**Kick-off: soccer robot for the middle-size league**

A university robotics club wants field players for the RoboCup middle-size league. Students will maintain them with plain workshop machines. We plan five robots a year, as a mid-priced product: cost matters, but reliability in a match comes first.

The league allows a footprint of 500 by 500 mm and a height of 800 mm. The ball is a size 5 (0.43 kg, 220 mm across), and no more than a third of its diameter may lie inside the robot's outline. Two people must be able to lift the robot, so 35 kg is the limit.

**Play**
- Drive at 1.3 m/s or more, reached within a second, on indoor carpet with edges up to 4 mm high.
- Shoot to either side and straight back while driving on in another direction. Going from a forward shot to a backward one may take 1.5 s.
- Send the ball off at 4.5 m/s or more, and be ready again within 3 s.
- See the ball at its feet while searching the whole field for goals and players.
- Survive knocks of 200 N on anything that guides the ball and 100 N on any camera.

**Power and safety**
- 24 V, from the club's sealed 12 V, 7 Ah batteries (151 by 65 by 94 mm). A charge lasts 15 minutes of play, and batteries are changed without lifting the robot.
- One button stops all motion but leaves the computer running.
- The kicker can be made safe without power.

**Club equipment to carry**
- Computer board, 203 by 146 mm.
- Radio bridge, 90 by 150 by 25 mm.
- USB cameras, 66 by 42 by 64 mm, with 1/4-20 sockets.

We have a general machine and fitting shop with welding and 3D printing, and the usual suppliers of sheet work, castings, mouldings, gears, springs, coatings and electronics.

## Design

**1. What the match asks for**

- The ball at 4.5 m/s carries ½ × 0.43 × 4.5² = 4.4 J. A lever also has to move itself, so I store about 11 J.
- For a robot of up to 30 kg, 1.5 m/s in one second takes 45 N at the floor.
- The knocks are 200 N at a ball guide and 100 N at a lens.

**2. Aim the kicker, not the robot**

A fixed kicker on two wheels can't shoot sideways while driving on. Three omni wheels could do it, but each drive would run from 190 mm out to 58 mm past the centre. Three of them would collide, and they would take the batteries' space. I keep two driven wheels and put the kicker on a turret.

The robot has three tiers: a 420 mm base, the turret, and a fixed deck for computer and mast. The kicker frame hangs outside the base rim so that it can pass all round. That costs length.

**3. Wheels that keep their grip**

- Each 24 V, 90 W gearmotor gives 1.1 N m at 540 rpm. A 36:18 gear pair makes that 2.1 N m after losses, at 270 rpm. On 110 mm wheels this is 1.55 m/s and 2 × 2.1 / 0.055 = 76 N, against the 45 N needed.
- With power cut, the gearmotors alone would let the robot roll on. Springs therefore press a 0.1 N m brake onto each rotor as the power drops. Through the 12:1 gearbox and the gear pair that is 2 × 0.1 × 12 × 2 / 0.055 = 87 N at the floor, which stops 30 kg from 1.55 m/s in 30 × 1.55² / (2 × 87) = 0.41 m.
- With brake and encoder the motors are 160 mm long, and only 204 mm lies between the gear covers. They therefore sit side by side, one ahead of the axle and one behind.
- Each 12 mm axle runs in two 6001 bearings in a closed, greased housing.
- Two ball castors carry the ends. With both rigid, a carpet edge could lift a driven wheel, so the rear one is sprung: 10 mm of travel, from about 36 N to 66 N.

**4. A turret that gives way**

- A 7075 column with a 28 mm cable bore carries two 6008 bearings, 45 mm apart between centres.
- A worm gearmotor (1.3 N m, 120 rpm) walks round a fixed 80-tooth pulley with a 20-tooth one. That gives 180 degrees/s and about 4.8 N m.
- Taking 11 kg at a mean radius of 0.19 m, the inertia is 0.4 kg m². With 4.8 N m the turret reaches full speed in 0.4 × 3.14 / 4.8 = 0.26 s, the motor's rotor not counted.
- A friction limiter slips at 2.5 × 4 = 10 N m, or about 31 N sideways at a finger tip, so a steady shove turns the turret instead of stripping the belt. A magnetic ring reads the turret's own angle after a slip.
- Travel is 170 degrees right and 182 left.

**5. Energy for the kick**

- Compressed air: at 6 bar, 11 J uses about 0.13 litre of free air. A one-litre bottle falling from 10 to 6 bar gives some 30 kicks, and then needs a compressor.
- A solenoid needs a high-voltage capacitor bank, which I don't want in a student workshop.
- Springs need only a small motor. Two torsion springs of 5.6 mm wire, 32 mm mean diameter and 5.7 coils give 17 N m per radian each. Wound 57 degrees, the pair holds about 34 N m, and 19 N m after the 25 degree swing. The mean is 26.5 N m × 0.436 rad = 11.5 J, a little less once the legs flex.

A snail cam lifts a roller in the lever's tail, holds it on a flat, and lets it fall. The ramp rises 7.6 mm per radian and the roller's effective arm is 56 mm, so the cam needs 34 × 7.6 / 56 = 4.6 N m plus friction. The 5 N m motor through a 56:31 gear pair gives 8.5 N m at 33 rpm. A freewheel lets the cam run ahead of the motor at release.

If the power drops with the lever half cocked, the springs push cam and motor back, and the lever creeps forward. Only 20 mm is free between the cocking motor and the cheek, too little for a brake. The motor is therefore bought with a one-way clutch on its rear shaft, in a cap 10 mm long. Behind the 100:1 gearbox it has to hold only 4.6 × 31 / 56 / 100 = 0.025 N m, and it can take 0.3 N m.

**6. Stopping a missed kick**

Two polyurethane buffers on a bowed front bar catch the lever. About 12 J over 8 mm means a peak near 2.9 kN. The bar then sees about 268 MPa at the buffer holes, which leaves 6061 almost no margin and calls for 7075, which yields near 500. But the tapped holes are notches and kicks repeat: the bar's fatigue life must be worked out before release, and the bar thickened if it falls short.

**7. Fingers beside the ball**

Acetal fingers reach 73 mm past the kick plate, just under a third of the ball. A 200 N knock at the tip gives 14.8 N m at the screw holes. With 11 by 19 mm of material left there, that is 22 MPa. A jaw round the upright takes most of that moment off the screws.

**8. Two views**

One camera under a curved mirror would spread its pixels round the whole horizon and leave few for a distant goal. I use a low wide-angle camera over the kicker, and a second one on the mast that pans 170 degrees each way. The pan motor's 60 rpm and 0.5 N m should do for one camera: 1 kg at 50 mm needs only 0.16 N m to reach full speed in 0.1 s, the motor's rotor not counted. Both tilts are set by hand.

**9. Power, leads and stopping**

- Two batteries in series slide sideways out of trays under the base, each after its two leads are pulled off and one ring pin is drawn.
- Leads go up the column. Those for the turret come down through the deck into a drum, where a slack loop takes up the rotation.
- The stop button drops two relays in series, which cut all five motors. The computer has its own fused rail.
- The button also cuts the current that holds the wheel brakes off, and drops a relay on each small driver, which then shorts the cocking, turret or pan motor. Brakes and relays don't hang on the motors' own rail, because a rolling wheel would keep that live.
- A ring pin through cheeks and arms locks the cocked lever. Each spring can be let down with a bar in its winding block. A lever that stopped half cocked can't take the pin, so without power its springs must be let down.

**10. Making five a year**

No part earns a mould or die.
- Plates: laser-cut aluminium, then drilled and tapped in jigs.
- Frame bars, posts and struts: sawn or turned from stock.
- Housings, pivot blocks and bowed bar: milled.
- Gears: hobbed from C45. Cam and roller: hardened 42CrMo4.
- Battery trays: too deep to fold whole, so two folded halves are welded.
- Bought: motors, bearings, freewheel, limiter, belt, castors, tyres and converter.

**11. Assembly and service**

1. Build each wheel drive on the bench.
2. Fit column, trays, drives, castors and boards to the base plate.
3. Build the turret with hub, drum, cam shaft and frame.
4. Fit the lever with slack springs. Wind them only when pivot blocks and buffers are screwed down.
5. Lower the turret on the column; fit pulley and lock nut, and drop the belt in from above.
6. Add ring, deck, computer, mast and cameras.
7. Lay the leads, sweep each axis by hand, and slide in the batteries.

Screws into metal get medium threadlocker, except the two tilt screws.

**12. Check against the brief**

| Target | Verdict |
|---|---|
| 500 × 500 mm | Missed: 552 × 420 mm with the kicker straight ahead and the rear castor trailing, about 577 mm long at the worst turret angle, and about 569 mm for the moment of a kick straight ahead. I chose ball control, but the league's limit comes first: the robot must play its matches without fingers, and will guide the ball less well. It is then still 288 + 224 = 512 mm long, but fits a 500 mm square set at 45 degrees to the kicker: the pivot blocks' corners give (112 + 280) / √2 + 210 = 487 mm each way. With the kicker 45 degrees off straight ahead, a castor reaches 224 mm on the far side and makes that 277 + 224 = 501 mm. A square turned 3 degrees further still takes it: 280 cos 48° + 112 sin 48° + 224 = 495 mm one way and 280 cos 42° + 112 sin 42° + 210 = 493 mm the other. In a kick the plate's corners, 82 mm out and 344 mm ahead, swing 10 to 20 mm out of the square, so the club must ask the league before its first match whether that moment counts |
| 800 mm high | Met: about 782 mm with the camera tilted 20 to 45 degrees down |
| A third of the ball | On the limit with fingers: 73.1 mm of 73.3, with the ball resting on the cocked plate. That is less than the frame's likely tolerance, so it is to be measured on every robot, and a long finger filed back |
| 35 kg | Met on estimate: 26.3 kg, though a full parts count may come near 30; to be weighed |
| 1.3 m/s within 1 s | Speed met: 1.55 m/s; grip to be tested |
| 4.5 m/s kick | To be tested; I expect 5.4 m/s, at one fixed strength |
| Ready in 3 s | Met: about 2 s |
| Shots to the sides and back | Met, except for an 8 degree band just right of straight back |
| Half turn in 1.5 s | Not shown yet: 1 s at full speed and 0.3 s for starting and stopping leave out the motor's rotor. Geared 160:1, 140 g cm² there would use up the 1.5 s, so its inertia must be had from the maker |
| Near and far view | To be tested: at 45 degrees of tilt, the low lens must reach some 27 degrees below its axis to see the middle of the ball at the plate |
| 200 N on a guide | Met for the fingers: 22 MPa in the acetal, which yields near 65, and 35 MPa in the 6061 post behind it, of 276. A blow on the kick plate's edge is still to be worked out |
| 100 N on a camera | Low camera's hoop met for a knock from the front: 58 MPa in its legs, 50 MPa in shear in its top, where 5052 yields at about 190 and 110. A knock from the side has yet to be calculated. Tilt clamps to be tested, as they may slip. Mast to be tested: a sideways knock puts 42 N m on two struts with one M5 screw at each foot, or 21 / 0.0075 = 2.8 kN on each screw; feet that rock need brackets |
| 4 mm edges | To be tested |
| 15 minutes | To be tested: 7 Ah at 16 A is 26 minutes on the label, and less at that rate |
| Battery change | Met, as long as the kicker doesn't point left, where the batteries come out |
| One stop button | Met on estimate: all five motors are cut and the computer runs on. The brakes stop the robot in about 0.4 m if the tyres grip, the other three motors are shorted, and the one-way clutch holds a half-cocked lever with 0.3 N m against 0.025. A kick already let go can't be called back. How far robot, turret and upper camera run on is to be tested |
| Safe kicker | Not yet: the cocked springs load the pin with 34 / 0.132 = 258 N, half at each arm, 88 mm from the cheeks. That is 129 × 88 / 50 = 227 MPa, and annealed 304 yields at about 205. The pin, which also serves as the winding bar, must be of hardened stainless steel |
| 24 V and club equipment | Met: two 12 V batteries in series; board, bridge and cameras are drawn at the club's sizes, with their fixings |
| Middle cost | Not costed: parts and shop hours are still to be priced |

Two weak spots remain. With the turret turned past about 120 degrees, its weight pushes the rear castor to its stop and the robot leans back by an estimated 3 to 4 degrees. The kicker frame then clears the carpet by about 27 − 255 × 10 / 178 = 13 mm instead of 27. This stays open: a stiffer castor spring must be weighed against the wheels' grip. The kick springs have little fatigue margin, as 17 N m puts about 1130 MPa in the wire, so a spare pair goes with each robot, and they need a life test. First their wire grade must be fixed and their life calculated, with thicker wire, wound through a smaller angle, if it is too short.

design.py (build123d, millimetres) builds the pieces and their assembly, and ends with product, the parts list, where each made piece names the folder of its shop programs. Its other words: bodies: what moves as one, the first standing still; joins: how the copies of a body hold; joints: a tree, each at 0 in the pose drawn; holds_by: the pair that keeps a setting, or hand, or load; stops: copies that meet at the end of a range; couples: gears, screws, belts and cables; followers: pushed along until they touch; rolls: how it runs on the floor; springs: their two ends; cables: drawn only; order: each copy with the way it comes from, and how far; show: about six seconds of the product at work; along: threaded on before the wire is fixed; yearly: how many are made in a year; spec: the ratings, loads, sizes and flows of such a product; drives: what moves each axis; tools: tool points with their payload. Part 1 of 4:

FILE: design.py
"""Middle-size soccer robot: two driven wheels, a turret with a spring kicker, a computer deck and a mast with a panning camera.

The robot drives toward -y. Flat pieces lie on z = 0 and round ones stand on the z axis; the build list puts them in place.
"""
import functools
import math
from contextlib import contextmanager

from build123d import *


def polar(radius, degrees, about=(0, 0)):
    return about[0] + radius * math.cos(math.radians(degrees)), about[1] + radius * math.sin(math.radians(degrees))


def circle_of(radius, count, start=0, about=(0, 0)):
    return [polar(radius, start + k * 360 / count, about) for k in range(count)]


def corners(x, y, about=(0, 0)):
    return [(about[0] + i * x, about[1] + j * y) for i in (1, -1) for j in (1, -1)]


# ---- Pose
TURRET_ANGLE, PAN_ANGLE = 11, 92  # to the robot's left
HEAD_TILT, LOW_TILT = 30, 40  # downward; they are set between 20 and 45
TURRET_SWEEP, PAN_SWEEP = (-170, 182), (-170, 170)  # from straight ahead; the kicker can face straight back
HEAD_TILTS, LOW_TILTS = (-91, 68), (-11, 96)

# ---- Threads, keys and gears
PITCH = {3: 0.5, 4: 0.7, 5: 0.8, 6: 1, 8: 1.25}
CLEAR = {3: 3.4, 4: 4.5, 5: 5.5, 6: 6.6}
SINK = 2.24  # ISO 10642 head, in diameters
KEYS = {3: (1.8, 1.4), 4: (2.5, 1.8), 5: (3, 2.3)}  # DIN 6885 width: depth in the shaft, depth in the hub
CAM_KEY, LOW_KEY = (5, 5, 10, *KEYS[5]), (5, 3, 10, 1.9, 1.2)  # DIN 6885 B and DIN 6885-3, square-ended: width, height, length, depth in the shaft and in the hub
KEY_CHAMFER, KEYWAY_R = 0.25, 0.5  # a hardened hub has round keyway corners
BEARING_GRIP, WAVE_T = 0.02, 0.5  # seats of ball bearings are N7
BUSH_PLAY = 0.02  # pivot shaft and roller pin are ground f7, for sintered bushes whose bores close to H7
DOWEL_SEAT, ANCHOR_SEAT, ROLLER_PIN_SEAT = 3.98, 7.98, 7.95  # reamed under size, so that the m6 dowels and the f7 roller pin can't walk out
DOWEL_SLOT = (5, 4)  # the second dowel of a pair only clocks its piece, in a slot that points at the first
DETENT_PIN, DETENT_HOLE, DETENT_RING = 8, 8.2, 25  # ring pins with a ball catch
MODULE, BACKLASH, GEAR_W, PINION_L = 1.5, 0.12, 12, 21

# ---- Gearmotors: gearbox diameter and length, can diameter and length, length of brake and encoder
WHEEL_MOTOR, COCKING_MOTOR = (42, 42, 41, 72, 46), (42, 48, 41, 62, 0)
BACKSTOP = (11, 10)  # cap of the one-way clutch on the cocking motor's rear shaft: diameter and length
PAN_MOTOR, PAN_SHAFT, PAN_BAND = (52, 42, 46, 44, 14), 12, (4.8, 1.3, 28)  # a cable tie round the gearbox: width, thickness, depth under the face
MOTOR_SHAFT, MOTOR_SHOULDER, MOTOR_KEY, MOTOR_BOSS = (12, 23), (15, 3), (13, 16), 22  # diameter and reach; the same of its shoulder; the key's middle and length
SHAFT_REACH, END_WASHER = 29, (4.3, 16, 1.5)  # pan and worm shafts; washer that holds a pinion on the shoulder
MOTOR_HOLES = circle_of(17.5, 4)

# ---- Base
BASE_D, BASE_Z, BASE_T = 420, 124, 6
BASE_TOP = BASE_Z + BASE_T
WHEEL_WINDOW = (172, -36, 34, 44)  # x, y, width, length
CABLE_SLOT, BASE_CABLE_HOLE, CABLE_HOLE = (92, 60, 21), (80, 138), 22  # x, length and width; x and y
GROMMET_WALL, GROMMET_LIP, TIE_HOLE, BASE_TIES = 1.5, 2.5, 4.5, [(72, 0), (80, 158)]

# ---- Wheel drive, about the axle: x along the robot, y up, z outward from the housing's inner face
WHEEL_D, WHEEL_W, RIM_D, TRACK = 110, 40, 72, 340
AXLE_Z = WHEEL_D / 2
HOUSING_X, HOUSING_T, COVER_T, GEAR_ROOM = 112, 34, 10, 23
HOUSING_TOP = BASE_Z - AXLE_Z
HOUSING_OUTLINE = [(-52, HOUSING_TOP, 3), (-52, 10, 20), (-30, -41, 25), (41, -41, 40), (41, HOUSING_TOP, 3)]
AXLE_TEETH, PINION_TEETH, MOTOR_BEARING = 36, 18, 135
DRIVE_MOTOR_AT = polar(MODULE * (AXLE_TEETH + PINION_TEETH) / 2, MOTOR_BEARING)
GEAR_POCKETS = [((0, 0), 61), (DRIVE_MOTOR_AT, 34)]
COVER_SCREWS, COVER_DOWELS, HOUSING_SCREWS = [(-28, 58), (18, 58), (25, -25), (-25, -25)], [(-5, 58), (33, 24)], (-44, 32)
AXLE_D, AXLE_BEARING, BEARING_LIP, SPACER_T = 12, (12, 28, 8), 24, 2  # ball bearing 6001
AXLE_SEAT = AXLE_BEARING[1] - BEARING_GRIP
HUB_START = GEAR_ROOM + AXLE_BEARING[2] + SPACER_T
WHEEL_START = TRACK / 2 - WHEEL_W / 2 - HOUSING_X
HUB_FACE = WHEEL_START + WHEEL_W - 5
AXLE_KEYS = [(SPACER_T + GEAR_W / 2, 10), (HUB_START + 18, 20)]  # middle, length
HUB_HOLLOW = (26, 62, 28)  # a ring pocket in the hub's inner face: diameters and depth

# ---- Batteries, 12 V 7 Ah: each slides out of its tray toward +x, past the wheel, once its ring pin is drawn
BATTERY, BATTERY_Y, BATTERY_Z, TAB_AT, TAB_BOOT = (151, 65, 94), 89, 19.5, (61.5, 22), (13, 10, 8)
TRAY_T, TRAY_R, TRAY_PLAY, TRAY_FLANGE = 2, 2, 0.4, 22
TRAY_Y, TRAY_H = BATTERY[1] / 2 + TRAY_PLAY, BASE_Z - BATTERY_Z + TRAY_T
PAD, PAD_SQUEEZED = (60, 56, 6), 4  # it holds the battery against the pin
TRAY_BACK = -BATTERY[0] / 2 - PAD_SQUEEZED
TRAY_EAR, TRAY_PIN, TRAY_PIN_L = (8, 90), ((BATTERY[0] + DETENT_PIN) / 2, 41), 70  # an ear's foot and top; the pin's x and height
TRAY_MOUTH, TRAY_WINDOW = [(38, TRAY_H, 0), (38, TRAY_H - 14, 12), (89, 62, 0), (89, 0, 0)], (-18, 48, 76, 52)  # the walls leave the terminals open
TRAY_SCREWS = corners(42, 46, (-20, 0))
KEEPER, KEEPER_X, KEEPER_SCREWS = (100, 20, 10), -20, [(-35, 0), (35, 0)]  # 0.5 over the lid, so that the terminals stay 5 off the base plate
BATTERY_PLUG, BATTERY_PLUG_AT, PLUG_SCREWS = (41, 16, 8), (116, BASE_CABLE_HOLE[1], 110), [(-10, 13), (-10, -13)]
FUSE_HOLDER, FUSE_HOLDER_AT = (32, 14, 12), (76, -148, BASE_Z - 6)

# ---- Ball castors
CASTOR_Y, CASTOR_H, CASTOR_BALL, CASTOR_TRAIL, CASTOR_POST_D = 178, 66, 52, 18, 16
PLUNGER_FOOT, PLUNGER_D, PLUNGER_TRAVEL, GUIDE_L, GUIDE_FLANGE, GUIDE_SCREWS = (18, 22), 10, (0, 10), 46, (44, 6), [(17, 0), (-17, 0)]
CASTOR_SPRING = dict(wire=1.5, outer=15, active_coils=7, free_length=40, fitted_length=28)  # 36 N, and 66 N at the stop: the wheels keep their load with a castor on a 5 mm step

# ---- Column and turret bearing
TURRET_Z, TURRET_T = 167, 6
TURRET_TOP = TURRET_Z + TURRET_T
COLUMN_BEARING, COLUMN_BORE, COLUMN_PILOT, COLUMN_FOOT, RACE_SPACER_L = (40, 68, 15), 28, 33, 58, 30  # ball bearing 6008
COLUMN_SCREWS = circle_of(23, 4, 45)
HUB_D, HUB_FLANGE, HUB_LIP = 78, (106, 8), 62
HUB_DEPTH = 2 * COLUMN_BEARING[2] + RACE_SPACER_L
HUB_SCREWS, HUB_DOWELS = circle_of(46, 4, 45), circle_of(46, 2)
PULLEY_Z, PULLEY_T, PULLEY_BORE = TURRET_TOP + HUB_DEPTH + RACE_SPACER_L, 12, COLUMN_BEARING[0] + 0.08
COLUMN_THREAD, COLUMN_PITCH = (PULLEY_Z + PULLEY_T + 2, PULLEY_Z + PULLEY_T + 12), 1.5  # M40 x 1.5 for a KM8 nut
BELT_PITCH, BELT_W, BELT_LAND = 5, 9, 0.57  # HTD 5M
GROOVE_D, GROOVE_DEPTH, GROOVE_FLARE, GROOVE_TIP = 3.2, 2.16, 6, 0.5  # HTD 5M groove: root circle, depth, flank angle, tip radius
BIG_TEETH, SMALL_TEETH, BELT_CENTRES = 80, 20, 115  # a belt 500 long
BIG_R, SMALL_R = (teeth * BELT_PITCH / (2 * math.pi) - BELT_LAND for teeth in (BIG_TEETH, SMALL_TEETH))
DECK_POSTS, LOOP_HOLE, LOOP_TIE, LOOP_BUSH = circle_of(46, 4, 45), (44, 0), (63, 0), (19, CABLE_HOLE, 13.5, 26, 1.5)
ENCODER_RING, READ_HEAD_RISE = (104, 124, 2), 25  # it reads the turret's own angle, whatever the limiter has slipped
READ_HEAD_R = sum(ENCODER_RING[:2]) / 4
STOP_R, TURRET_BUFFER = 160, (12, 7, 5, 5)  # a screw head on the ring meets a pin under the deck
STOP_PIN_AT = polar(STOP_R, 180 + sum(TURRET_SWEEP) / 2)
SENSOR, SENSOR_HOLES, SENSOR_NOSE = (14, 30, 9), [(0, 12), (0, 20)], 5  # its origin is under the middle of its head

# ---- Turret frame
FRAME_X, FRAME_Y = 108, -255  # outer faces and front of the kicker frame
UPRIGHT, FRAME_Z, FRAME_TOP = (20, 12), 27, 297
FRAME_BACK, UPRIGHT_Y = FRAME_Y + UPRIGHT[1], FRAME_Y + UPRIGHT[1] / 2
CHEEK_T = 10
CHEEK_X = FRAME_X - CHEEK_T / 2
TURRET_HALF = [(30, -204, 5), (30, FRAME_BACK, 2), (FRAME_X, FRAME_BACK, 0), (FRAME_X, 130, 8), (30, 184, 15)]
TURRET_WINDOWS = [(-45, -140, 80, 70), (74, -160, 36, 110), (0, 125, 56, 60), (72, 110, 36, 46), (-72, 110, 36, 46)]  # x, y, width, length
POST, POST_YS, RAIL, RAIL_Z, RAIL_YS, RAIL_SCREW_Z = (CHEEK_T, 25), (-75, 85), (4, 20), 178, (-150, 130), 181
RAIL_PAIR, RAIL_CHEEK_Y = 7, -136
RAIL_SCREWS = [RAIL_CHEEK_Y] + [y + d for y in POST_YS for d in (-RAIL_PAIR, RAIL_PAIR)]
POST_SPOTS = [(s * CHEEK_X, y) for s in (1, -1) for y in POST_YS]
RING_Z, RING_T, RING_BORE, RING_FLAT = 288, 3, 230, -155
RING_HOLES = circle_of(195, 4, 15)
DRUM_D, DRUM_WALL, DRUM_H, DRUM_PORT, DRUM_PORT_Z = 160, 7.7, 123, 20, 32  # PVC pressure pipe 160 x 7.7; it holds the cable loop and shields the column pulley
DRUM_SCREWS, DRUM_PORTS = circle_of((DRUM_D - DRUM_WALL) / 2, 3, 90), (-100, 140)
BELT_GAP = (104, 84)  # open to the rim, so that the endless belt drops in: width, and height of its floor
WORM_Z, WORM_BOX, WORM_CAN, WORM_SHAFT, WORM_KEY = 248, (56, 72, 38), (50, 80, 14), 10, (17, 14)
# The motor pulley is clamped between friction linings. It slips at 2.5 N m: 10 N m at the turret, 157 N in the belt, 31 N on a finger's tip.
LIMITER_Z, LIMITER_SLEEVE, LIMITER_SET, PULLEY_FACES, PULLEY_FLANGE = 6, 18, (13, 3), (8, 22), (36, 1.5)
WORM_HOLES, MOTOR_POSTS = [(20, -15), (-20, -15), (0, 35)], [(42, -20), (-42, -20), (0, 57)]  # from the output shaft
MOTOR_PLATE_T, BELT_SLIDE, ROUND_POST_D = 5, 5, 12

# ---- Kicker, about the pivot: x to the rear, y up
PIVOT = (-264, 313)  # y and z on the turret
PIVOT_D, PIVOT_BUSH, SWING, BACK_SWING = 16, (16, 22, 16), 25, 1.5  # a ball that strikes the plate drives the arms' heels back onto the turret plate
ARM_GAP, ARM_T, TAIL_T = 12, 8, 10
LEVER_X = ARM_GAP / 2 + ARM_T + TAIL_T
WINDER_X, BLOCK_X, BLOCK_L, BLOCK_H, BLOCK_ENDS, BLOCK_CAP = 65, 87, 25, 32, (-16, 42), (20, 5)
WINDER_L = BLOCK_X - WINDER_X
BLOCK_SCREWS, BLOCK_SET_X, ANCHOR_AT, ANCHOR_L = (UPRIGHT_Y, -230), 100, (31, 0), 35
WINDER_SCREWS, WINDER_BAR = [(24.5, 9), (24.5, -9)], 14.5
# The dwell is a flat. The springs turn the cam on to its middle, but the motor's one-way clutch keeps them from turning it back. It takes 4 N m and friction to roll it over the lip.
CAM_AT, CAM_R, CAM_T, CAM_RISE, CAM_DWELL = (52, -44), (11, 42), 10, 240, 24
ROLLER_D, ROLLER_W, ROLLER_ARM, PIN_D, ROLLER_BUSH, PIN_L = 19, 11, 57, 8, (8, 12, 10), 70
_span, _reach = math.hypot(*CAM_AT), CAM_R[1] + ROLLER_D / 2
ROLLER_ANGLE = math.degrees(math.atan2(CAM_AT[1], CAM_AT[0]) + math.acos((ROLLER_ARM**2 + _span**2 - _reach**2) / (2 * ROLLER_ARM * _span)))
ROLLER_AT = polar(ROLLER_ARM, ROLLER_ANGLE)
CAM_ANGLE = math.degrees(math.atan2(ROLLER_AT[1] - CAM_AT[1], ROLLER_AT[0] - CAM_AT[0]))
CAM_Y, CAM_Z = PIVOT[0] + CAM_AT[0], PIVOT[1] + CAM_AT[1]
# The gear turns the cam through a freewheel: once the roller tips over the lip, the cam flies ahead of the motor and the lever falls free.
FREEWHEEL, FREEWHEEL_SEAT, FREEWHEEL_LIP = (15, 35, 11), 35.05, 31  # sprag freewheel CSK15P, bonded in with retaining compound
CAM_SEAT, CAM_BUSH, CAM_SPACER_L, CAMSHAFT_END = FREEWHEEL[0], (12, 18, 12, 24, 3), 39.5, 118
# A spring on the shaft presses on both bushes with 190 N. Its drag of 0.4 N m stops the flying cam before the ramp comes round.
DRAG_SPRING, THRUST_WASHER = dict(wire=3, outer=22, active_coils=5, free_length=45, fitted_length=37), (13, 24, 2.5)
CAM_TEETH, COCKING_TEETH, COCKING_BEARING, COCKING_PLAY = 56, 31, -42, 0.3  # the centres are wide by the laser's tolerance
CAM_GEAR_X, CAM_GEAR_HOLES = CAM_T / 2 + CAM_SPACER_L, circle_of(29, 6, 30)
COCKING_AT = polar(MODULE * (CAM_TEETH + COCKING_TEETH) / 2 + COCKING_PLAY, COCKING_BEARING, (CAM_Y, CAM_Z))
BRACKET_T, BRACKET_W, BRACKET_SCREWS = 8, 54, (-16, 16)
BRACKET_X = CAM_GEAR_X + GEAR_W - PINION_L - MOTOR_SHOULDER[1]
CAP_D, CAP_T, CAP_PILOT, CAP_SCREWS = 48, 6, 25, circle_of(18, 3, 90)
CHEEK_OUTLINE = [(FRAME_BACK, TURRET_TOP, 0), (-122, TURRET_TOP, 0), (-122, 200, 10), (-172, FRAME_TOP, 6), (FRAME_BACK, FRAME_TOP, 0)]
CHEEK_FOOT_SCREWS, CHEEK_FRONT_Z, CHEEK_SLOT = (-232, -156), 247, (-185, 213, 56, 22)
LOCK_AT, PARK_AT, SAFETY_PIN_L = (-212, 192), (-131, 194), 220  # the safety pin goes through cheeks and cocked arms, and is parked behind them in play
SPRING_WIRE, SPRING_R, SPRING_PITCH, SPRING_TURNS, SPRING_LEGS, SPRING_WIND, SPRING_X = 5.6, 16, 6, 5, (62, 30), 57, 27.5
_touch = SPRING_R + (SPRING_WIRE + PIN_D) / 2
SPRING_START = ROLLER_ANGLE + math.degrees(math.asin(_touch / ROLLER_ARM)) - 90  # where the long leg leaves the coil
SPRING_WRAP = 360 * SPRING_TURNS + (SPRING_START - 90 + math.degrees(math.asin(_touch / ANCHOR_AT[0]))) % 360
BUMPER_Z, BUMPER_H, BUMPER_T, BUMPER_X, BUMPER_BOW, BUMPER_PAIR = 200, 25, 12, 115, 21, 6
KICK_BUFFER = (15, 20, 4, 6)  # a kick that misses, 12 J, drives them and the bar 8 further at 2.9 kN
BUMPER_MID = BUMPER_Z + BUMPER_H / 2
BUMPER_ZS = (BUMPER_MID - BUMPER_PAIR, BUMPER_MID + BUMPER_PAIR)
STOP_FACE = FRAME_Y - BUMPER_BOW + KICK_BUFFER[1] - PIVOT[0]
KICK_PLATE, KICK_Z, KICK_SCREWS, KICK_EDGE = (166, 75, 8), 140, (-20, 14), 1.5
ARM_X, FOOT = (ARM_GAP + ARM_T) / 2, FRAME_Y + KICK_PLATE[2] - PIVOT[0]
TAIL_BOLT = (74, 26)
FLAG_GAP, FLAG_HEAD, FLAG_Y = 1.5, 2.2, -214  # a steel screw head in the arm's side passes before the cocked switch
FLAG_AT, HEEL_ZS = (FLAG_Y - PIVOT[0], TURRET_TOP + SENSOR[2] / 2 - PIVOT[1]), (TURRET_Z - 3, TURRET_TOP + 4)
FINGER_Z, FINGER_T, FINGER_X, FINGER_PAIR, FINGER_REACH, FINGER_JAW = 115, 20, 127, 5, 73, (19, UPRIGHT[1] + 0.1)  # its jaw takes a knock on the upright's front and back
FINGER_ZS = (FINGER_Z + FINGER_T / 2 - FINGER_PAIR, FINGER_Z + FINGER_T / 2 + FINGER_PAIR)
BAR, STUD_Z, STOP_SLEEVE, CORNER_PLATE = 12, 234, (12, 20), (UPRIGHT[0], 30, 3)
CORNER_Z = BUMPER_Z + BUMPER_H + CORNER_PLATE[1] / 2

# ---- Cameras and their mounts; a camera looks toward -y
CAMERA, LENS_D, LENS_L, TRIPOD = (66, 42, 64), 32, (60, 34), 6.35  # 1/4-20 UNC sockets
CS_MOUNT, CS_PITCH, LENS_SEAT = 25.4, 0.794, (0, -CAMERA[1] / 2 - 9, CAMERA[2] / 2)  # CS mount, 1 inch x 32 UN
HOOP_Y, HOOP_W, HOOP_T, HOOP_R, HOOP_TOP, HOOP_FOOT, HOOP_SCREWS = -186, 15, 6, 10, 415, 240, (249, 289)  # the bends are wide for the bar's sake
HOOP_X = FRAME_X - CHEEK_T
FOOT_T, FOOT_X, FOOT_SCREWS, LOW_PIVOT_H = 20, -14, (5, 15), 63
LUG_T, LUG_H, LUG_R, LUG_SCREWS, SEAT_T, SEAT_W = 10, 18, 14, (-11, 11), 12, 60
LOW_SEAT, HEAD_SEAT = (-68, 80, (6, 56)), (-18, 38, (0, 15))  # front end, rear end and camera screw, from the tilt axis
LOW_LUG_X, HEAD_LUG_X, HEAD_PIVOT = FOOT_X + FOOT_T, 16, (7, 682)

# ---- Deck and mast
DECK_D, DECK_Z, DECK_T, DECK_BORE = 345, 300, 5, 32
DECK_TOP, EDGING = DECK_Z + DECK_T, (5, 1.5)  # trim on the deck's rim: depth and wall
DECK_WINDOW, DECK_WINDOW_AT = (64, 50), (48, 76)  # air for the computer
STRUT, STRUT_LEAN, STRUT_TOP_Y, STRUT_SCREW_SHIFT, MAST_Z, MAST_T = 15, 19, 46, 2, 617, 5
STRUT_L = (MAST_Z - DECK_TOP) / math.cos(math.radians(STRUT_LEAN))
STRUT_FOOT_Y = STRUT_TOP_Y + STRUT_L * math.sin(math.radians(STRUT_LEAN))
DISC_D, DISC_Z, DISC_T, DISC_SCREWS = 115, 628, 2, circle_of(14.5, 3, 60)
SPINDLE_D, SPINDLE_FLANGE, SPINDLE_SET_Z, COLLAR_Z, COLLAR_D, COLLAR_T, COLLAR_ROUND, EAR_SCREWS = 20, (38, 5), 638, 648, 36, 16, 4, (-6, 6)
INDEX_AT, INDEX_BEARING, INDEX_HOLES = 62, -131, [(-18, 5), (-18, -5)]
VANE_D, VANE_T = (102, 114), 0.5  # a bright half ring under the disc: the sensor tells left from right, and its edge is straight ahead
PAN_STOP, PAN_STOP_BEARING, PAN_PIN, PAN_PIN_DEPTH, PIN_GRIP = (6, 10), 45, (3, 16), 7, 0.02  # a pin in the spindle's flange meets a dowel in the mast plate
PAN_STOP_AT = polar((PAN_STOP[0] + PAN_PIN[0]) / 2 / math.sin(math.radians(PAN_SWEEP[1])), PAN_STOP_BEARING)
RADIO, RADIO_AT, RADIO_CLAMP, RADIO_CLAMP_AT, RADIO_SCREWS = (90, 25, 150), 210, (62, 36, 3), 225, (-17, 17)  # "at": up the strut
CONVERTER, CONVERTER_AT, CONVERTER_SCREWS = (160, 55, 78), (8, -72), corners(68, 16)
COMPUTER, COMPUTER_AT, COMPUTER_HOLES, COMPUTER_RISE = (203, 146), (0, 37), corners(96, 68), 25  # 5.25 inch board
PORT_XS, SERIAL_PLUG = (-22, -53, 14, 36, 56), (33, 45, 15)  # flash disk, serial, network and two USB sockets; the serial plug's hood passes beside the strut
PANEL, PANEL_SCREWS = (42, 44, 2), [(0, 6), (0, -6)]  # on the rear strut, behind its board
STOP_AT, MAIN_SWITCH_AT, BUTTON_D, BUTTON_L, BUTTON_CAPS = (-22, -11), (-22, 11), 12, 15, (16, 12)
PLUG_L, TIE_MOUNT, DECK_TIES, RING_TIE, STRUT_TIES = 34, (19, 4), [(140, 30), (140, 58), (70, -128)], polar(195, 15), (290, 311)

# ---- Circuit boards: size, and mounting holes from the middle
BOARD_T, BOARD_RISE = 1.6, 6
BOARDS = {"Wheel driver": ((62, 96), corners(27, 44)), "Small driver": ((60, 42), [(0, 16), (0, -16)]),
          "Power board": ((110, 90), corners(50, 40) + [(0, 40)]), "Axis board": ((90, 96), corners(40, 43))}
BASE_BOARDS = [("Wheel driver", 143, 55, 0), ("Wheel driver", -143, 55, 180), ("Small driver", 130, -100, 90), ("Small driver", -130, -100, -90), ("Power board", 0, 111, 0)]
AXIS_BOARD_AT, AXIS_BOARD_RISE, PAN_BOARD_AT = (42, 4), 15, 228
# Middle of each socket, and the way that a terminal block's mouth looks
SOCKETS = {"Power board": {"J1": (50, 16, 0), "J2": (34, 39, 90), "J3": (16, 39, 90), "J4": (-16, 39, 90), "J5": (-34, 39, 90), "J6": (-49, 20, 180), "J7": (-48, -22, None)},
           "Wheel driver": {"J1": (-25, 18, 180), "J2": (-25, -18, 180), "J3": (22, 20, None), "J4": (-8, 40, None)},
           "Small driver": {"J1": (16, -15.4, -90), "J2": (16, 15.4, 90), "J3": (-23, 0, None), "J4": (-12, 0, None)},
           "Axis board": {"J1": (-18, -42, -90), **{f"J{k + 2}": (31, 30 - 15 * k, None) for k in range(5)}, "J7": (12, -42, None), "J8": (-18, 42, None), "J10": (12, 42, None)}}

# ---- Turned sections: (diameter, height, chamfer), round the half section
AXLE_TURN = [(0, -AXLE_BEARING[2], 0), (AXLE_D, -AXLE_BEARING[2], 0.5), (AXLE_D, SPACER_T + GEAR_W, 0), (16, SPACER_T + GEAR_W, 0.3), (16, GEAR_ROOM, 0.3),
             (AXLE_D, GEAR_ROOM, 0), (AXLE_D, HUB_FACE - 0.5, 0.5), (0, HUB_FACE - 0.5, 0)]
WHEEL_HUB_TURN = [(AXLE_D, HUB_START, 0.5), (22, HUB_START, 0.5), (22, WHEEL_START, 0), (RIM_D, WHEEL_START, 1), (RIM_D, WHEEL_START + WHEEL_W, 1),
                  (58, WHEEL_START + WHEEL_W, 1), (58, HUB_FACE, 0), (AXLE_D, HUB_FACE, 0.5)]
CASTOR_POST_L = BASE_Z - CASTOR_H
PLUNGER_L = CASTOR_POST_L - PLUNGER_TRAVEL[0]
PLUNGER_TURN = [(0, 0, 0), (PLUNGER_FOOT[0] - 0.1, 0, 0.5), (PLUNGER_FOOT[0] - 0.1, PLUNGER_FOOT[1], 0.3), (PLUNGER_D - 0.1, PLUNGER_FOOT[1], 0), (PLUNGER_D - 0.1, PLUNGER_L, 0.5), (0, PLUNGER_L, 0)]
_stop, _seat = PLUNGER_FOOT[1] + PLUNGER_TRAVEL[1] - CASTOR_POST_L, PLUNGER_FOOT[1] + CASTOR_SPRING["fitted_length"] - CASTOR_POST_L
GUIDE_TURN = [(PLUNGER_FOOT[0], -GUIDE_L, 0.5), (24, -GUIDE_L, 0.5), (24, -GUIDE_FLANGE[1], 0), (GUIDE_FLANGE[0], -GUIDE_FLANGE[1], 0.5), (GUIDE_FLANGE[0], 0, 0.5),
              (PLUNGER_D, 0, 0), (PLUNGER_D, _seat, 0), (15.6, _seat, 0), (15.6, _stop, 0), (PLUNGER_FOOT[0], _stop, 0)]
_race, _neck, _top = TURRET_TOP - BASE_TOP, COLUMN_THREAD[0] - BASE_TOP, COLUMN_THREAD[1] - BASE_TOP
COLUMN_TURN = [(COLUMN_BORE, -5, 0.5), (COLUMN_PILOT - 0.4, -5, 0.5), (COLUMN_PILOT - 0.4, 0, 0), (COLUMN_FOOT, 0, 0.5), (COLUMN_FOOT, 20, 1), (47, 20, 0), (47, _race, 0.5),
               (COLUMN_BEARING[0], _race, 0), (COLUMN_BEARING[0], _top, 1.2), (COLUMN_BORE, _top, 1)]
COLUMN_RELIEF, COLUMN_KEY_Z = (37.6, _neck - 3, _neck), PULLEY_Z + 5.5
TURRET_HUB_TURN = [(COLUMN_BEARING[1] - BEARING_GRIP, 0, 0.8), (HUB_FLANGE[0], 0, 0.5), (HUB_FLANGE[0], HUB_FLANGE[1], 0.5), (HUB_D, HUB_FLANGE[1], 0), (HUB_D, HUB_DEPTH + 4, 1),
                   (HUB_LIP, HUB_DEPTH + 4, 0.5), (HUB_LIP, HUB_DEPTH, 0), (COLUMN_BEARING[1] - BEARING_GRIP, HUB_DEPTH, 0)]
_inside, _journal = FRAME_X - CHEEK_T - CAM_BUSH[4], CAM_BUSH[0] - 0.04
_washer = _inside - THRUST_WASHER[2] - 0.5
CAMSHAFT_TURN = [(0, -CAMSHAFT_END, 0), (_journal, -CAMSHAFT_END, 1), (_journal, -_inside, 0), (18, -_inside, 0.5), (18, -CAM_T / 2, 0.3), (CAM_SEAT - 0.02, -CAM_T / 2, 0),
                 (CAM_SEAT - 0.02, _washer, 0.5), (_journal, _washer, 0), (_journal, CAMSHAFT_END, 1), (4, CAMSHAFT_END, 0), (0, CAMSHAFT_END - 2, 0)]
CAM_KEYS = [(middle, key[2] + key[0], key[3]) for middle, key in ((0, CAM_KEY), (CAM_GEAR_X + FREEWHEEL[2] / 2, LOW_KEY))]  # middle, length, depth
CAP_TURN = [(CAM_BUSH[1], -CHEEK_T, 0.5), (CAP_PILOT - 0.04, -CHEEK_T, 0.5), (CAP_PILOT - 0.04, 0, 0), (CAP_D, 0, 0.3), (CAP_D, CAP_T, 1), (CAM_BUSH[1], CAP_T, 0.5)]
_high = COLLAR_Z + COLLAR_T - DISC_Z
SPINDLE_TURN = [(PAN_SHAFT, -SPINDLE_FLANGE[1], 0.5), (SPINDLE_FLANGE[0], -SPINDLE_FLANGE[1], 0.3), (SPINDLE_FLANGE[0], 0, 0.3), (SPINDLE_D - 0.03, 0, 0), (SPINDLE_D - 0.03, _high, 0.8), (PAN_SHAFT, _high, 0.5)]


def sleeve_turn(bore, outside, length, edge=0.3):
    return [(bore, 0, edge * bool(bore)), (outside, 0, edge), (outside, length, edge), (bore, length, edge * bool(bore))]


def gear_turn(teeth, bore, length=GEAR_W):
    """A gear's blank; what is longer than the teeth is a hub."""
    tip = MODULE * (teeth + 2)
    hub = [(20, GEAR_W, 0), (20, length, 0.5)] if length > GEAR_W else []
    return [(bore, 0, 0.4), (tip, 0, 0), (tip, GEAR_W, 0), *hub, (bore, length, 0.4)]


AXLE_SPACER_TURN = sleeve_turn(AXLE_D + 0.1, 16.5, SPACER_T, 0)
WHEEL_WASHER_TURN = sleeve_turn(CLEAR[6], 25, 5, 0.5)
CASTOR_POST_TURN = sleeve_turn(0, CASTOR_POST_D, CASTOR_POST_L, 0.5)
INNER_SPACER_TURN = sleeve_turn(COLUMN_BEARING[0] + 0.2, 47, RACE_SPACER_L)
OUTER_SPACER_TURN = sleeve_turn(HUB_LIP, COLUMN_BEARING[1] - 0.2, RACE_SPACER_L)
DECK_POST_L, MOTOR_POST_L = DECK_Z - PULLEY_Z - PULLEY_T, WORM_Z - TURRET_TOP
DECK_POST_TURN = sleeve_turn(CLEAR[5], 16, DECK_POST_L)
MOTOR_POST_TURN = sleeve_turn(0, ROUND_POST_D, MOTOR_POST_L, 0.5)
CAM_SPACER_TURN = sleeve_turn(CAM_SEAT + 0.1, 18, CAM_SPACER_L)
ROLLER_TURN = sleeve_turn(ROLLER_BUSH[1], ROLLER_D, ROLLER_W)
ARBOR_TURN = sleeve_turn(PIVOT_D + 0.1, 24, WINDER_X - LEVER_X - 0.7)
PIVOT_SHAFT = (PIVOT_D - BUSH_PLAY, 2 * (BLOCK_X + BLOCK_L), 1)  # diameter, length, chamfer
PIVOT_SHAFT_TURN = sleeve_turn(0, *PIVOT_SHAFT)
AXLE_GEAR_TURN, PINION_TURN = gear_turn(AXLE_TEETH, AXLE_D), gear_turn(PINION_TEETH, MOTOR_SHAFT[0], PINION_L)
CAM_GEAR_TURN = [*gear_turn(CAM_TEETH, FREEWHEEL_SEAT)[:-1], (FREEWHEEL_LIP, GEAR_W, 0.3), (FREEWHEEL_LIP, FREEWHEEL[2], 0), (FREEWHEEL_SEAT, FREEWHEEL[2], 0)]
COCKING_PINION_TURN = gear_turn(COCKING_TEETH, MOTOR_SHAFT[0], PINION_L)


# ======== Features
X, Y, Z = Vector(1, 0, 0), Vector(0, 1, 0), Vector(0, 0, 1)
UP, DOWN = (Align.CENTER, Align.CENTER, Align.MIN), (Align.CENTER, Align.CENTER, Align.MAX)


def facing(way, *points):
    """Locations at the points, with z along way: out of a hole, or toward a screw's head."""
    return [Plane(point, z_dir=way).location for point in points]


def level(z, spots):
    return [(x, y, z) for x, y in spots]


def outline(points):
    """A polygon of (x, y, corner radius)."""
    with BuildSketch() as shape:
        Polygon(*[p[:2] for p in points], align=None)
        for x, y, radius in points:
            if radius:
                fillet(shape.vertices().sort_by_distance((x, y, 0))[0], radius)
    face = shape.face()
    return face if face.normal_at().Z > 0 else -face


def both_sides(half):
    return half + [(-x, y, r) for x, y, r in reversed(half)]


def chamfered(section):
    """The (radius, height) corners of a turned section."""
    corner, points = [Vector(d / 2, z) for d, z, _ in section], []
    for k, (_, _, edge) in enumerate(section):
        near = (corner[k - 1], corner[(k + 1) % len(corner)])
        points += [corner[k] + (n - corner[k]).normalized() * edge for n in near] if edge else [corner[k]]
    return [(p.X, p.Y) for p in points]


def half_section(section):
    return Face(Wire.make_polygon([(r, 0, z) for r, z in chamfered(section)]))


def cutter(*steps):
    """Cuts a hole of (diameter, depth) steps at each current location."""
    section = [(0, 0, 0), *[(d, -depth, 0) for d, depth in steps]]
    if steps[-1][0]:
        section.append((0, -steps[-1][1], 0))
    add(Solid.revolve(half_section(section), 360, Axis.Z), mode=Mode.SUBTRACT)


def drilled(d, depth):
    cutter((d, 0), (d, depth))


def tapped(m, depth):
    """A blind thread, drilled three pitches deeper."""
    core, deep = round(m - PITCH[m], 1), depth + 3 * PITCH[m]
    cutter((m, 0), (m, depth), (core, depth), (core, deep), (0, deep + 0.3 * core))


def reamed(d, depth):
    """A blind dowel hole over its drill's point."""
    core = round(d - 0.2, 1)
    cutter((d, 0), (d, depth), (core, depth), (core, depth + 1), (0, depth + 1 + 0.3 * core))


def countersunk(m, depth):
    cutter((SINK * m, 0), (CLEAR[m], (SINK * m - CLEAR[m]) / 2), (CLEAR[m], depth))


def dowel_slot(dowels):
    """The outline of the slot for the second of two dowels."""
    first, second = (Vector(*at) for at in dowels)
    with BuildSketch() as slot:
        with Locations(Plane(second, x_dir=second - first, z_dir=Z)):
            SlotOverall(*DOWEL_SLOT)
    return slot.face()


def keyway(bore, width):
    Box(bore / 2 + KEYS[width][1], width, 400, align=(Align.MIN, Align.CENTER, Align.CENTER), mode=Mode.SUBTRACT)


def keyseat(shaft, width, middle, length, depth=0):
    with BuildSketch(Plane((shaft / 2 - (depth or KEYS[width][0]), 0, middle), x_dir=Z, z_dir=X)) as seat:
        SlotOverall(length, width)
    extrude(seat.sketch, width, dir=X, mode=Mode.SUBTRACT)


def tooth_gaps(teeth):
    """The gaps of an involute gear of 20 degrees, with a tooth on +x."""
    pitch = MODULE * teeth / 2
    base, root, past = pitch * math.cos(math.radians(20)), pitch - 1.25 * MODULE, pitch + 1.25 * MODULE
    involute = lambda r: math.degrees(math.tan(math.acos(base / r)) - math.acos(base / r))
    half = lambda r: 90 / teeth + math.degrees(BACKLASH / 4 / pitch) + involute(max(r, base)) - involute(pitch)
    radii = [max(base, root) + (past - max(base, root)) * (k / 5) ** 1.5 for k in range(6)]
    with BuildSketch() as gap:
        with BuildLine():
            for side in (1, -1):
                Spline([polar(r, side * half(r)) for r in radii])
                if base > root:
                    Line(polar(root, side * half(base)), polar(base, side * half(base)))
            for r in (root, past):
                Line(polar(r, half(r)), polar(r, -half(r)))
        make_face()
    return [gap.face().rotate(Axis.Z, (k + 0.5) * 360 / teeth) for k in range(teeth)]


def toothed_rim(radius, teeth):
    """The outline of an HTD 5M pulley, with a groove on +x."""
    root = Vector(radius - GROOVE_DEPTH + GROOVE_D / 2, 0)
    out, along = Vector(*polar(1, 90 + GROOVE_FLARE)), Vector(*polar(1, GROOVE_FLARE))
    foot, beside = root + out * GROOVE_D / 2, root + out * (GROOVE_D / 2 + GROOVE_TIP)
    flank = math.sqrt((radius - GROOVE_TIP) ** 2 - beside.cross(along).Z ** 2) - beside.dot(along)
    tip = beside + along * flank
    side = [foot, foot + along * flank, tip + (tip.normalized() - out).normalized() * GROOVE_TIP, tip.normalized() * radius]
    other = [Vector(p.X, -p.Y) for p in side]
    with BuildLine() as pitch:
        ThreePointArc(other[0], root - X * GROOVE_D / 2, foot)
        for points in (side, other):
            Line(*points[:2])
            ThreePointArc(*points[1:])
        ThreePointArc(side[3], polar(radius, 180 / teeth), other[3].rotate(Axis.Z, 360 / teeth))
    return Face(Wire([edge.rotate(Axis.Z, k * 360 / teeth) for k in range(teeth) for edge in pitch.edges()]))


def zed(half, height, flange, t, r):
    """Half the section of a channel with its legs turned out; its web lies on y = 0."""
    return outline([(0, 0, 0), (half + t, 0, r + t), (half + t, height - t, r), (half + flange, height - t, 0), (half + flange, height, 0), (half, height, r + t), (half, t, r), (0, t, 0)])


def channel(half, height, t, r):
    return outline(both_sides([(half + t, 0, r + t), (half + t, height, 0), (half, height, 0), (half, t, r)]))


def turned(section):
    with BuildPart() as piece:
        revolve(half_section(section), Axis.Z)
    return piece.part


def board_holes(name, x=0, y=0, angle=0):
    return [tuple(Vector(*hole).rotate(Axis.Z, angle) + (x, y))[:2] for hole in BOARDS[name][1]]


def shifted(spots, by):
    return [(x + by[0], y + by[1]) for x, y in spots]


# ======== Base
BATTERY_SCREWS = [spot for y in (BATTERY_Y, -BATTERY_Y) for spot in shifted(TRAY_SCREWS, (0, y)) + shifted(KEEPER_SCREWS, (KEEPER_X, y))]
READ_HEAD_HOLES = [(x, -READ_HEAD_R - y) for x, y in SENSOR_HOLES]


def make_base_plate():
    with BuildPart() as plate:
        with BuildSketch():
            Circle(BASE_D / 2)
            Circle(COLUMN_PILOT / 2, mode=Mode.SUBTRACT)
            x, y, width, length = WHEEL_WINDOW
            with Locations((x, y), (-x, y)):
                RectangleRounded(width, length, 6, mode=Mode.SUBTRACT)
            with GridLocations(2 * CABLE_SLOT[0], 0, 2, 1):
                SlotOverall(*CABLE_SLOT[1:], rotation=90, mode=Mode.SUBTRACT)
            with Locations(BASE_CABLE_HOLE):
                Circle(CABLE_HOLE / 2, mode=Mode.SUBTRACT)
            with Locations((0, CASTOR_Y)):
                Circle(8, mode=Mode.SUBTRACT)  # the plunger's washer works in it
        extrude(amount=BASE_T)
        with Locations(*level(BASE_T, [(s * (HOUSING_X + HOUSING_T / 2), s * y) for s in (1, -1) for y in HOUSING_SCREWS] + [(0, -CASTOR_Y)])):
            countersunk(6, BASE_T)
        with Locations(*level(BASE_T, COLUMN_SCREWS)):
            drilled(CLEAR[5], BASE_T)
        with Locations(*level(BASE_T, BATTERY_SCREWS + shifted(GUIDE_SCREWS, (0, CASTOR_Y)))):
            drilled(4, BASE_T)  # M4
        with Locations(*[(s * x, y, BASE_T) for x, y in BASE_TIES for s in (1, -1)]):
            drilled(TIE_HOLE, BASE_T)
        with Locations(*level(BASE_T, [hole for board in BASE_BOARDS for hole in board_holes(*board)] + READ_HEAD_HOLES + shifted(PLUG_SCREWS, BATTERY_PLUG_AT))):
            drilled(3, BASE_T)  # M3
    return plate.part


def make_gear_housing():
    with BuildPart() as housing:
        extrude(outline(HOUSING_OUTLINE), HOUSING_T)
        with BuildSketch() as room:
            for at, d in GEAR_POCKETS:
                with Locations(at):
                    Circle(d / 2)
        extrude(amount=GEAR_ROOM, mode=Mode.SUBTRACT)
        with Locations(*facing(-Z, (0, 0, GEAR_ROOM))):
            cutter((AXLE_SEAT + 1, 0), (AXLE_SEAT, 0.5), (AXLE_SEAT, AXLE_BEARING[2]), (BEARING_LIP, AXLE_BEARING[2]), (BEARING_LIP, HOUSING_T - GEAR_ROOM))
        with Locations(*facing(-Z, *level(0, COVER_SCREWS))):
            tapped(4, 12)
        with Locations(*facing(-Z, *level(0, COVER_DOWELS))):
            reamed(DOWEL_SEAT, 8)
        with Locations(*facing(Y, *[(x, HOUSING_TOP, HOUSING_T / 2) for x in HOUSING_SCREWS])):
            tapped(6, 16)
    return housing.part


def make_gear_cover():
    with BuildPart() as cover:
        extrude(outline([(x, min(y, HOUSING_TOP - 3), r) for x, y, r in HOUSING_OUTLINE]), -COVER_T)
        cutter((AXLE_SEAT + 1, 0), (AXLE_SEAT, 0.5), (AXLE_SEAT, AXLE_BEARING[2]), (BEARING_LIP, AXLE_BEARING[2]), (BEARING_LIP, COVER_T))
        with Locations(DRIVE_MOTOR_AT):
            drilled(MOTOR_BOSS, COVER_T)
        with Locations(*shifted(MOTOR_HOLES, DRIVE_MOTOR_AT)):
            countersunk(4, COVER_T)
        with Locations(*COVER_SCREWS):
            drilled(CLEAR[4], COVER_T)
        with Locations(COVER_DOWELS[0]):
            drilled(4, COVER_T)  # H7
        extrude(dowel_slot(COVER_DOWELS), COVER_T, dir=-Z, mode=Mode.SUBTRACT)
    return cover.part


def make_axle():
    with BuildPart() as axle:
        revolve(half_section(AXLE_TURN), Axis.Z)
        for middle, length in AXLE_KEYS:
            keyseat(AXLE_D, 4, middle, length)
        with Locations((0, 0, AXLE_TURN[-1][1])):
            tapped(6, 12)
    return axle.part


def spur_gear(section, teeth, key=0):
    with BuildPart() as gear:
        revolve(half_section(section), Axis.Z)
        extrude(tooth_gaps(teeth), GEAR_W, dir=Z, mode=Mode.SUBTRACT)
        if key:
            keyway(section[0][0], key)
    return gear.part


def make_axle_gear():
    return spur_gear(AXLE_GEAR_TURN, AXLE_TEETH, key=4)


def make_drive_pinion():
    return spur_gear(PINION_TURN, PINION_TEETH, key=4)


def make_axle_spacer():
    return turned(AXLE_SPACER_TURN)


def make_wheel_hub():
    with BuildPart() as hub:
        revolve(half_section(WHEEL_HUB_TURN), Axis.Z)
        with BuildSketch(Plane.XY.offset(WHEEL_START)):
            Circle(HUB_HOLLOW[1] / 2)
            Circle(HUB_HOLLOW[0] / 2, mode=Mode.SUBTRACT)
        extrude(amount=HUB_HOLLOW[2], mode=Mode.SUBTRACT)
        keyway(AXLE_D, 4)
    return hub.part


def make_wheel_washer():
    with BuildPart() as washer:
        revolve(half_section(WHEEL_WASHER_TURN), Axis.Z)
        with Locations((0, 0, WHEEL_WASHER_TURN[-1][1])):
            countersunk(6, 4)
    return washer.part


def make_battery_tray():
    """Flange, wall, half the floor, and an ear that is half the end wall. A whole tray is too deep for the brake, so its halves are TIG-welded from outside"""
    t, r, (foot, top) = TRAY_T, TRAY_R, TRAY_EAR
    start, outside = TRAY_BACK + r, TRAY_Y + t
    with BuildPart() as tray:
        extrude(Plane.YZ.offset(start) * zed(TRAY_Y, TRAY_H, TRAY_FLANGE, t, r), TRAY_MOUTH[-1][0] - start)
        with BuildSketch(Plane.XZ):
            add(outline([*TRAY_MOUTH[:-1], (TRAY_MOUTH[-1][0], TRAY_H, 0)]))
            with Locations(TRAY_WINDOW[:2]):
                RectangleRounded(*TRAY_WINDOW[2:], 10)
            with Locations(TRAY_PIN):
                Circle(DETENT_HOLE / 2)
        extrude(amount=-TRAY_Y - TRAY_FLANGE, mode=Mode.SUBTRACT)
        ear = [(start + t, outside, 0), (TRAY_BACK - t, outside, r + t), (TRAY_BACK - t, 0, 0), (TRAY_BACK, 0, 0), (TRAY_BACK, TRAY_Y, r), (start + t, TRAY_Y, 0)]
        extrude(Plane.XY.offset(foot) * outline(ear), top - foot)
        with Locations(*level(TRAY_H, [(x, y) for x, y in TRAY_SCREWS if y > 0])):
            drilled(CLEAR[4], t)
    return tray.part


def make_tray_half():
    return mirror(make_battery_tray(), Plane.XZ)


def make_battery_keeper():
    with BuildPart() as keeper:
        with BuildSketch():
            RectangleRounded(*KEEPER[:2], 4)
        extrude(amount=KEEPER[2])
        with Locations(*facing(-Z, *level(0, KEEPER_SCREWS))):
            countersunk(4, KEEPER[2])
    return keeper.part


def make_battery_pad():
    with BuildPart() as pad:
        with BuildSketch():
            RectangleRounded(*PAD[:2], 4)
        extrude(amount=PAD[2])
    return pad.part


def pillar(section, below, above):
    """A turned piece with a (thread, depth) in each end."""
    with BuildPart() as post:
        revolve(half_section(section), Axis.Z)
        with Locations(*facing(-Z, (0, 0, 0))):
            tapped(*below)
        with Locations((0, 0, section[-1][1])):
            tapped(*above)
    return post.part


def make_castor_post():
    return pillar(CASTOR_POST_TURN, (8, 16), (6, 16))


def make_castor_plunger():
    return pillar(PLUNGER_TURN, (8, 16), (6, 12))


def make_castor_guide():
    with BuildPart() as guide:
        revolve(half_section(GUIDE_TURN), Axis.Z)
        with Locations(*GUIDE_SCREWS):
            drilled(CLEAR[4], GUIDE_FLANGE[1])
    return guide.part


def coil_spring(sizes):
    return turned(sleeve_turn(sizes["outer"] - 2 * sizes["wire"], sizes["outer"], sizes["fitted_length"], 0))


def make_castor_spring():
    return coil_spring(CASTOR_SPRING)

# ======== Column and turret
def make_column():
    with BuildPart() as column:
        revolve(half_section(COLUMN_TURN), Axis.Z)
        root, low, high = COLUMN_RELIEF
        revolve(half_section([(root, low, 0), (COLUMN_FOOT, low, 0), (COLUMN_FOOT, high, 0), (root, high, 0)]), Axis.Z, mode=Mode.SUBTRACT)
        keyseat(COLUMN_BEARING[0], 4, COLUMN_KEY_Z - BASE_TOP, 10)
        with Locations(*facing(-Z, *level(0, COLUMN_SCREWS))):
            tapped(5, 12)
    return column.part


def make_turret_hub():
    with BuildPart() as hub:
        revolve(half_section(TURRET_HUB_TURN), Axis.Z)
        with Locations(*level(HUB_FLANGE[1], HUB_SCREWS)):
            drilled(CLEAR[5], HUB_FLANGE[1])
        with Locations((*HUB_DOWELS[0], HUB_FLANGE[1])):
            drilled(4, HUB_FLANGE[1])  # H7
        extrude(dowel_slot(HUB_DOWELS), HUB_FLANGE[1], dir=Z, mode=Mode.SUBTRACT)
    return hub.part


def make_inner_spacer():
    return turned(INNER_SPACER_TURN)


def make_outer_spacer():
    return turned(OUTER_SPACER_TURN)


def make_column_pulley():
    rim = toothed_rim(BIG_R, BIG_TEETH)
    with BuildPart() as pulley:
        with BuildSketch():
            add(rim)
            Circle(PULLEY_BORE / 2, mode=Mode.SUBTRACT)
            with Locations(LOOP_HOLE):
                Circle(CABLE_HOLE / 2, mode=Mode.SUBTRACT)
        extrude(amount=PULLEY_T)
        keyway(COLUMN_BEARING[0], 4)
        with Locations(*level(PULLEY_T, DECK_POSTS)):
            drilled(5, PULLEY_T)  # M5
    return pulley.part


def make_deck_post():
    return turned(DECK_POST_TURN)


TURRET_EDGE = POST_SPOTS + [(s * CHEEK_X, y) for s in (1, -1) for y in CHEEK_FOOT_SCREWS]
TURRET_SUNK = {5: shifted(MOTOR_POSTS, (0, BELT_CENTRES)),
               4: [(BRACKET_X + BRACKET_T / 2, COCKING_AT[0] + y) for y in BRACKET_SCREWS], 3: DRUM_SCREWS}
COCKED_SENSOR_AT = (-ARM_X - ARM_T / 2 - FLAG_HEAD - FLAG_GAP - SENSOR_NOSE, FLAG_Y)
COCKED_SENSOR_HOLES = shifted([(-y, x) for x, y in SENSOR_HOLES], COCKED_SENSOR_AT)


def make_turret_plate():
    with BuildPart() as plate:
        with BuildSketch():
            add(outline(both_sides(TURRET_HALF)))
            Circle(HUB_LIP / 2, mode=Mode.SUBTRACT)
            for x, y, width, length in TURRET_WINDOWS:
                with Locations((x, y)):
                    RectangleRounded(width, length, 10, mode=Mode.SUBTRACT)
        extrude(amount=TURRET_T)
        for m, spots in TURRET_SUNK.items():
            with Locations(*facing(-Z, *level(0, spots))):
                countersunk(m, TURRET_T)
        for d, spots in ((5, HUB_SCREWS), (3, COCKED_SENSOR_HOLES), (DOWEL_SEAT, HUB_DOWELS), (CLEAR[5], TURRET_EDGE)):  # M5, M3, reamed, clear
            with Locations(*level(TURRET_T, spots)):
                drilled(d, TURRET_T)
    return plate.part


def make_cable_drum():
    with BuildPart() as drum:
        with BuildSketch():
            Circle(DRUM_D / 2)
            Circle(DRUM_D / 2 - DRUM_WALL, mode=Mode.SUBTRACT)
        extrude(amount=DRUM_H)
        with Locations(*facing(-Z, *level(0, DRUM_SCREWS))):
            tapped(3, 12)
        with Locations((0, 0, BELT_GAP[1])):
            Box(BELT_GAP[0], DRUM_D, DRUM_H, align=(Align.CENTER, Align.MIN, Align.MIN), mode=Mode.SUBTRACT)
        for d, z in ((DRUM_PORT, DRUM_PORT_Z), (TIE_HOLE, DRUM_PORT_Z - DRUM_PORT)):
            for angle in DRUM_PORTS:
                with Locations(*facing(Vector(*polar(1, angle)), (*polar(DRUM_D / 2, angle), z))):
                    drilled(d, 2 * DRUM_WALL)
    return drum.part


def make_turret_post():
    high = RING_Z - TURRET_TOP
    with BuildPart() as post:
        Box(*POST, high, align=UP)
        with Locations(*facing(-Z, (0, 0, 0)), (0, 0, high)):
            tapped(5, 12)
        with Locations(*facing(X, *[(POST[0] / 2, y, RAIL_SCREW_Z - TURRET_TOP) for y in (-RAIL_PAIR, RAIL_PAIR)])):
            drilled(4, POST[0])  # M4
    return post.part


def make_side_rail():
    with BuildPart() as rail:
        with Locations((0, sum(RAIL_YS) / 2, 0)):
            Box(RAIL[0], RAIL_YS[1] - RAIL_YS[0], RAIL[1])
        with Locations(*facing(X, *[(RAIL[0] / 2, y, RAIL_SCREW_Z - RAIL_Z) for y in RAIL_SCREWS])):
            drilled(CLEAR[4], RAIL[0])
    return rail.part


def make_upper_ring():
    with BuildPart() as ring:
        with BuildSketch() as shape:
            Circle(BASE_D / 2)
            with Locations((0, RING_FLAT)):
                Rectangle(BASE_D, BASE_D, align=(Align.CENTER, Align.MAX), mode=Mode.SUBTRACT)
            fillet(shape.vertices().group_by(Axis.Y)[0], 30)
            Circle(RING_BORE / 2, mode=Mode.SUBTRACT)
            with Locations(*POST_SPOTS, *[spot for spot in RING_HOLES if spot[1] > RING_FLAT]):
                Circle(CLEAR[5] / 2, mode=Mode.SUBTRACT)
            with Locations((STOP_R, 0)):
                Circle(CLEAR[6] / 2, mode=Mode.SUBTRACT)
        extrude(amount=RING_T)
    return ring.part


def make_motor_plate():
    with BuildPart() as plate:
        with BuildSketch():
            add(outline(both_sides([(52, -30, 8), (52, -5, 10), (16, 67, 12)])))
            with Locations(*WORM_HOLES):
                SlotCenterToCenter(BELT_SLIDE, CLEAR[5], rotation=90, mode=Mode.SUBTRACT)
            SlotCenterToCenter(BELT_SLIDE, 20, rotation=90, mode=Mode.SUBTRACT)
            with Locations(*MOTOR_POSTS):
                Circle(CLEAR[5] / 2, mode=Mode.SUBTRACT)
        extrude(amount=MOTOR_PLATE_T)
    return plate.part


def make_motor_post():
    return pillar(MOTOR_POST_TURN, (5, 12), (5, 12))


# ======== Kicker
def make_cheek():
    with BuildPart() as cheek:
        with BuildSketch():
            add(outline(CHEEK_OUTLINE))
            with Locations(CHEEK_SLOT[:2]):
                SlotOverall(*CHEEK_SLOT[2:], mode=Mode.SUBTRACT)
        extrude(amount=CHEEK_T)
        for d, spots in ((CAP_PILOT, [(CAM_Y, CAM_Z)]), (4, shifted(CAP_SCREWS, (CAM_Y, CAM_Z)) + [(RAIL_CHEEK_Y, RAIL_SCREW_Z)]), (CLEAR[4], [(HOOP_Y, z) for z in HOOP_SCREWS]),
                         (DETENT_HOLE, [LOCK_AT, PARK_AT])):
            with Locations(*level(CHEEK_T, spots)):
                drilled(d, CHEEK_T)
        with Locations(*facing(-Y, *[(y, TURRET_TOP, CHEEK_T / 2) for y in CHEEK_FOOT_SCREWS]), *facing(Y, (BLOCK_SCREWS[1], FRAME_TOP, CHEEK_T / 2)),
                       *facing(-X, *[(FRAME_BACK, z, CHEEK_T / 2) for z in (*BUMPER_ZS, CHEEK_FRONT_Z)])):
            tapped(5, 14.5)
    return cheek.part


def make_upright():
    width, depth = UPRIGHT
    line = CHEEK_X - FRAME_X + width / 2
    with BuildPart() as upright:
        Box(width, depth, FRAME_TOP - FRAME_Z, align=UP)
        with Locations((line, 0, FRAME_TOP - FRAME_Z)):
            tapped(5, 14.5)
        with Locations(*facing(-Y, *[(line, -depth / 2, z - FRAME_Z) for z in (*BUMPER_ZS, CHEEK_FRONT_Z)])):
            drilled(CLEAR[5], depth)
        for d, heights in ((CLEAR[5], [FRAME_Z + BAR / 2]), (4, FINGER_ZS), (6, [STUD_Z])):  # bottom bar, M4, M6
            with Locations(*facing(X, *[(width / 2, 0, z - FRAME_Z) for z in heights])):
                drilled(d, width)
    return upright.part


def make_corner_plate():
    with BuildPart() as plate:
        with BuildSketch():
            RectangleRounded(*CORNER_PLATE[:2], 1)
        extrude(amount=CORNER_PLATE[2])
        with Locations((CHEEK_X - FRAME_X + UPRIGHT[0] / 2, CHEEK_FRONT_Z - CORNER_Z, CORNER_PLATE[2])):
            drilled(CLEAR[5], CORNER_PLATE[2])
    return plate.part


def make_bottom_bar():
    half = FRAME_X - UPRIGHT[0]
    with BuildPart() as bar:
        Box(2 * half, BAR, BAR)
        with Locations(*facing(X, (half, 0, 0)), *facing(-X, (-half, 0, 0))):
            tapped(5, 12)
    return bar.part


def make_bowed_bar():
    front = [(52, -BUMPER_BOW - BUMPER_T, 90), (94, -BUMPER_T, 12), (BUMPER_X, -BUMPER_T, 3), (BUMPER_X, 0, 1), (88, 0, 12), (48, -BUMPER_BOW, 80)]
    with BuildPart() as bar:
        extrude(outline(both_sides(front)), BUMPER_H)
        with Locations(*facing(-Y, *[(s * CHEEK_X, -BUMPER_T, z - BUMPER_Z) for s in (1, -1) for z in BUMPER_ZS])):
            drilled(CLEAR[5], BUMPER_T)
        with Locations(*facing(Y, *[(s * ARM_X, -BUMPER_BOW, BUMPER_H / 2) for s in (1, -1)])):
            drilled(4, BUMPER_T)  # M4, for the buffers
    return bar.part


def make_finger():
    out, tip, (deep, wide) = FINGER_X - FRAME_X, -FINGER_REACH, FINGER_JAW
    shape = [(0, 0, 0), (-deep, 0, 1), (-deep, -8, 3), (-2, -24, 40), (20, tip - 1.5, 4), (34, tip + 5, 4), (out, -12, 30), (out, 60, 4), (2, 60, 4), (-deep, 30, 6), (-deep, wide, 1), (0, wide, 0)]
    with BuildPart() as finger:
        extrude(outline(shape), FINGER_T)
        with Locations(*facing(X, *[(out, UPRIGHT[1] / 2, z - FINGER_Z) for z in FINGER_ZS])):
            drilled(CLEAR[4], out)
    return finger.part


def block_outline():
    front, back = BLOCK_ENDS
    return outline([(x, s * BLOCK_H / 2, 2) for x, s in ((front, -1), (back, -1), (back, 1), (front, 1))])
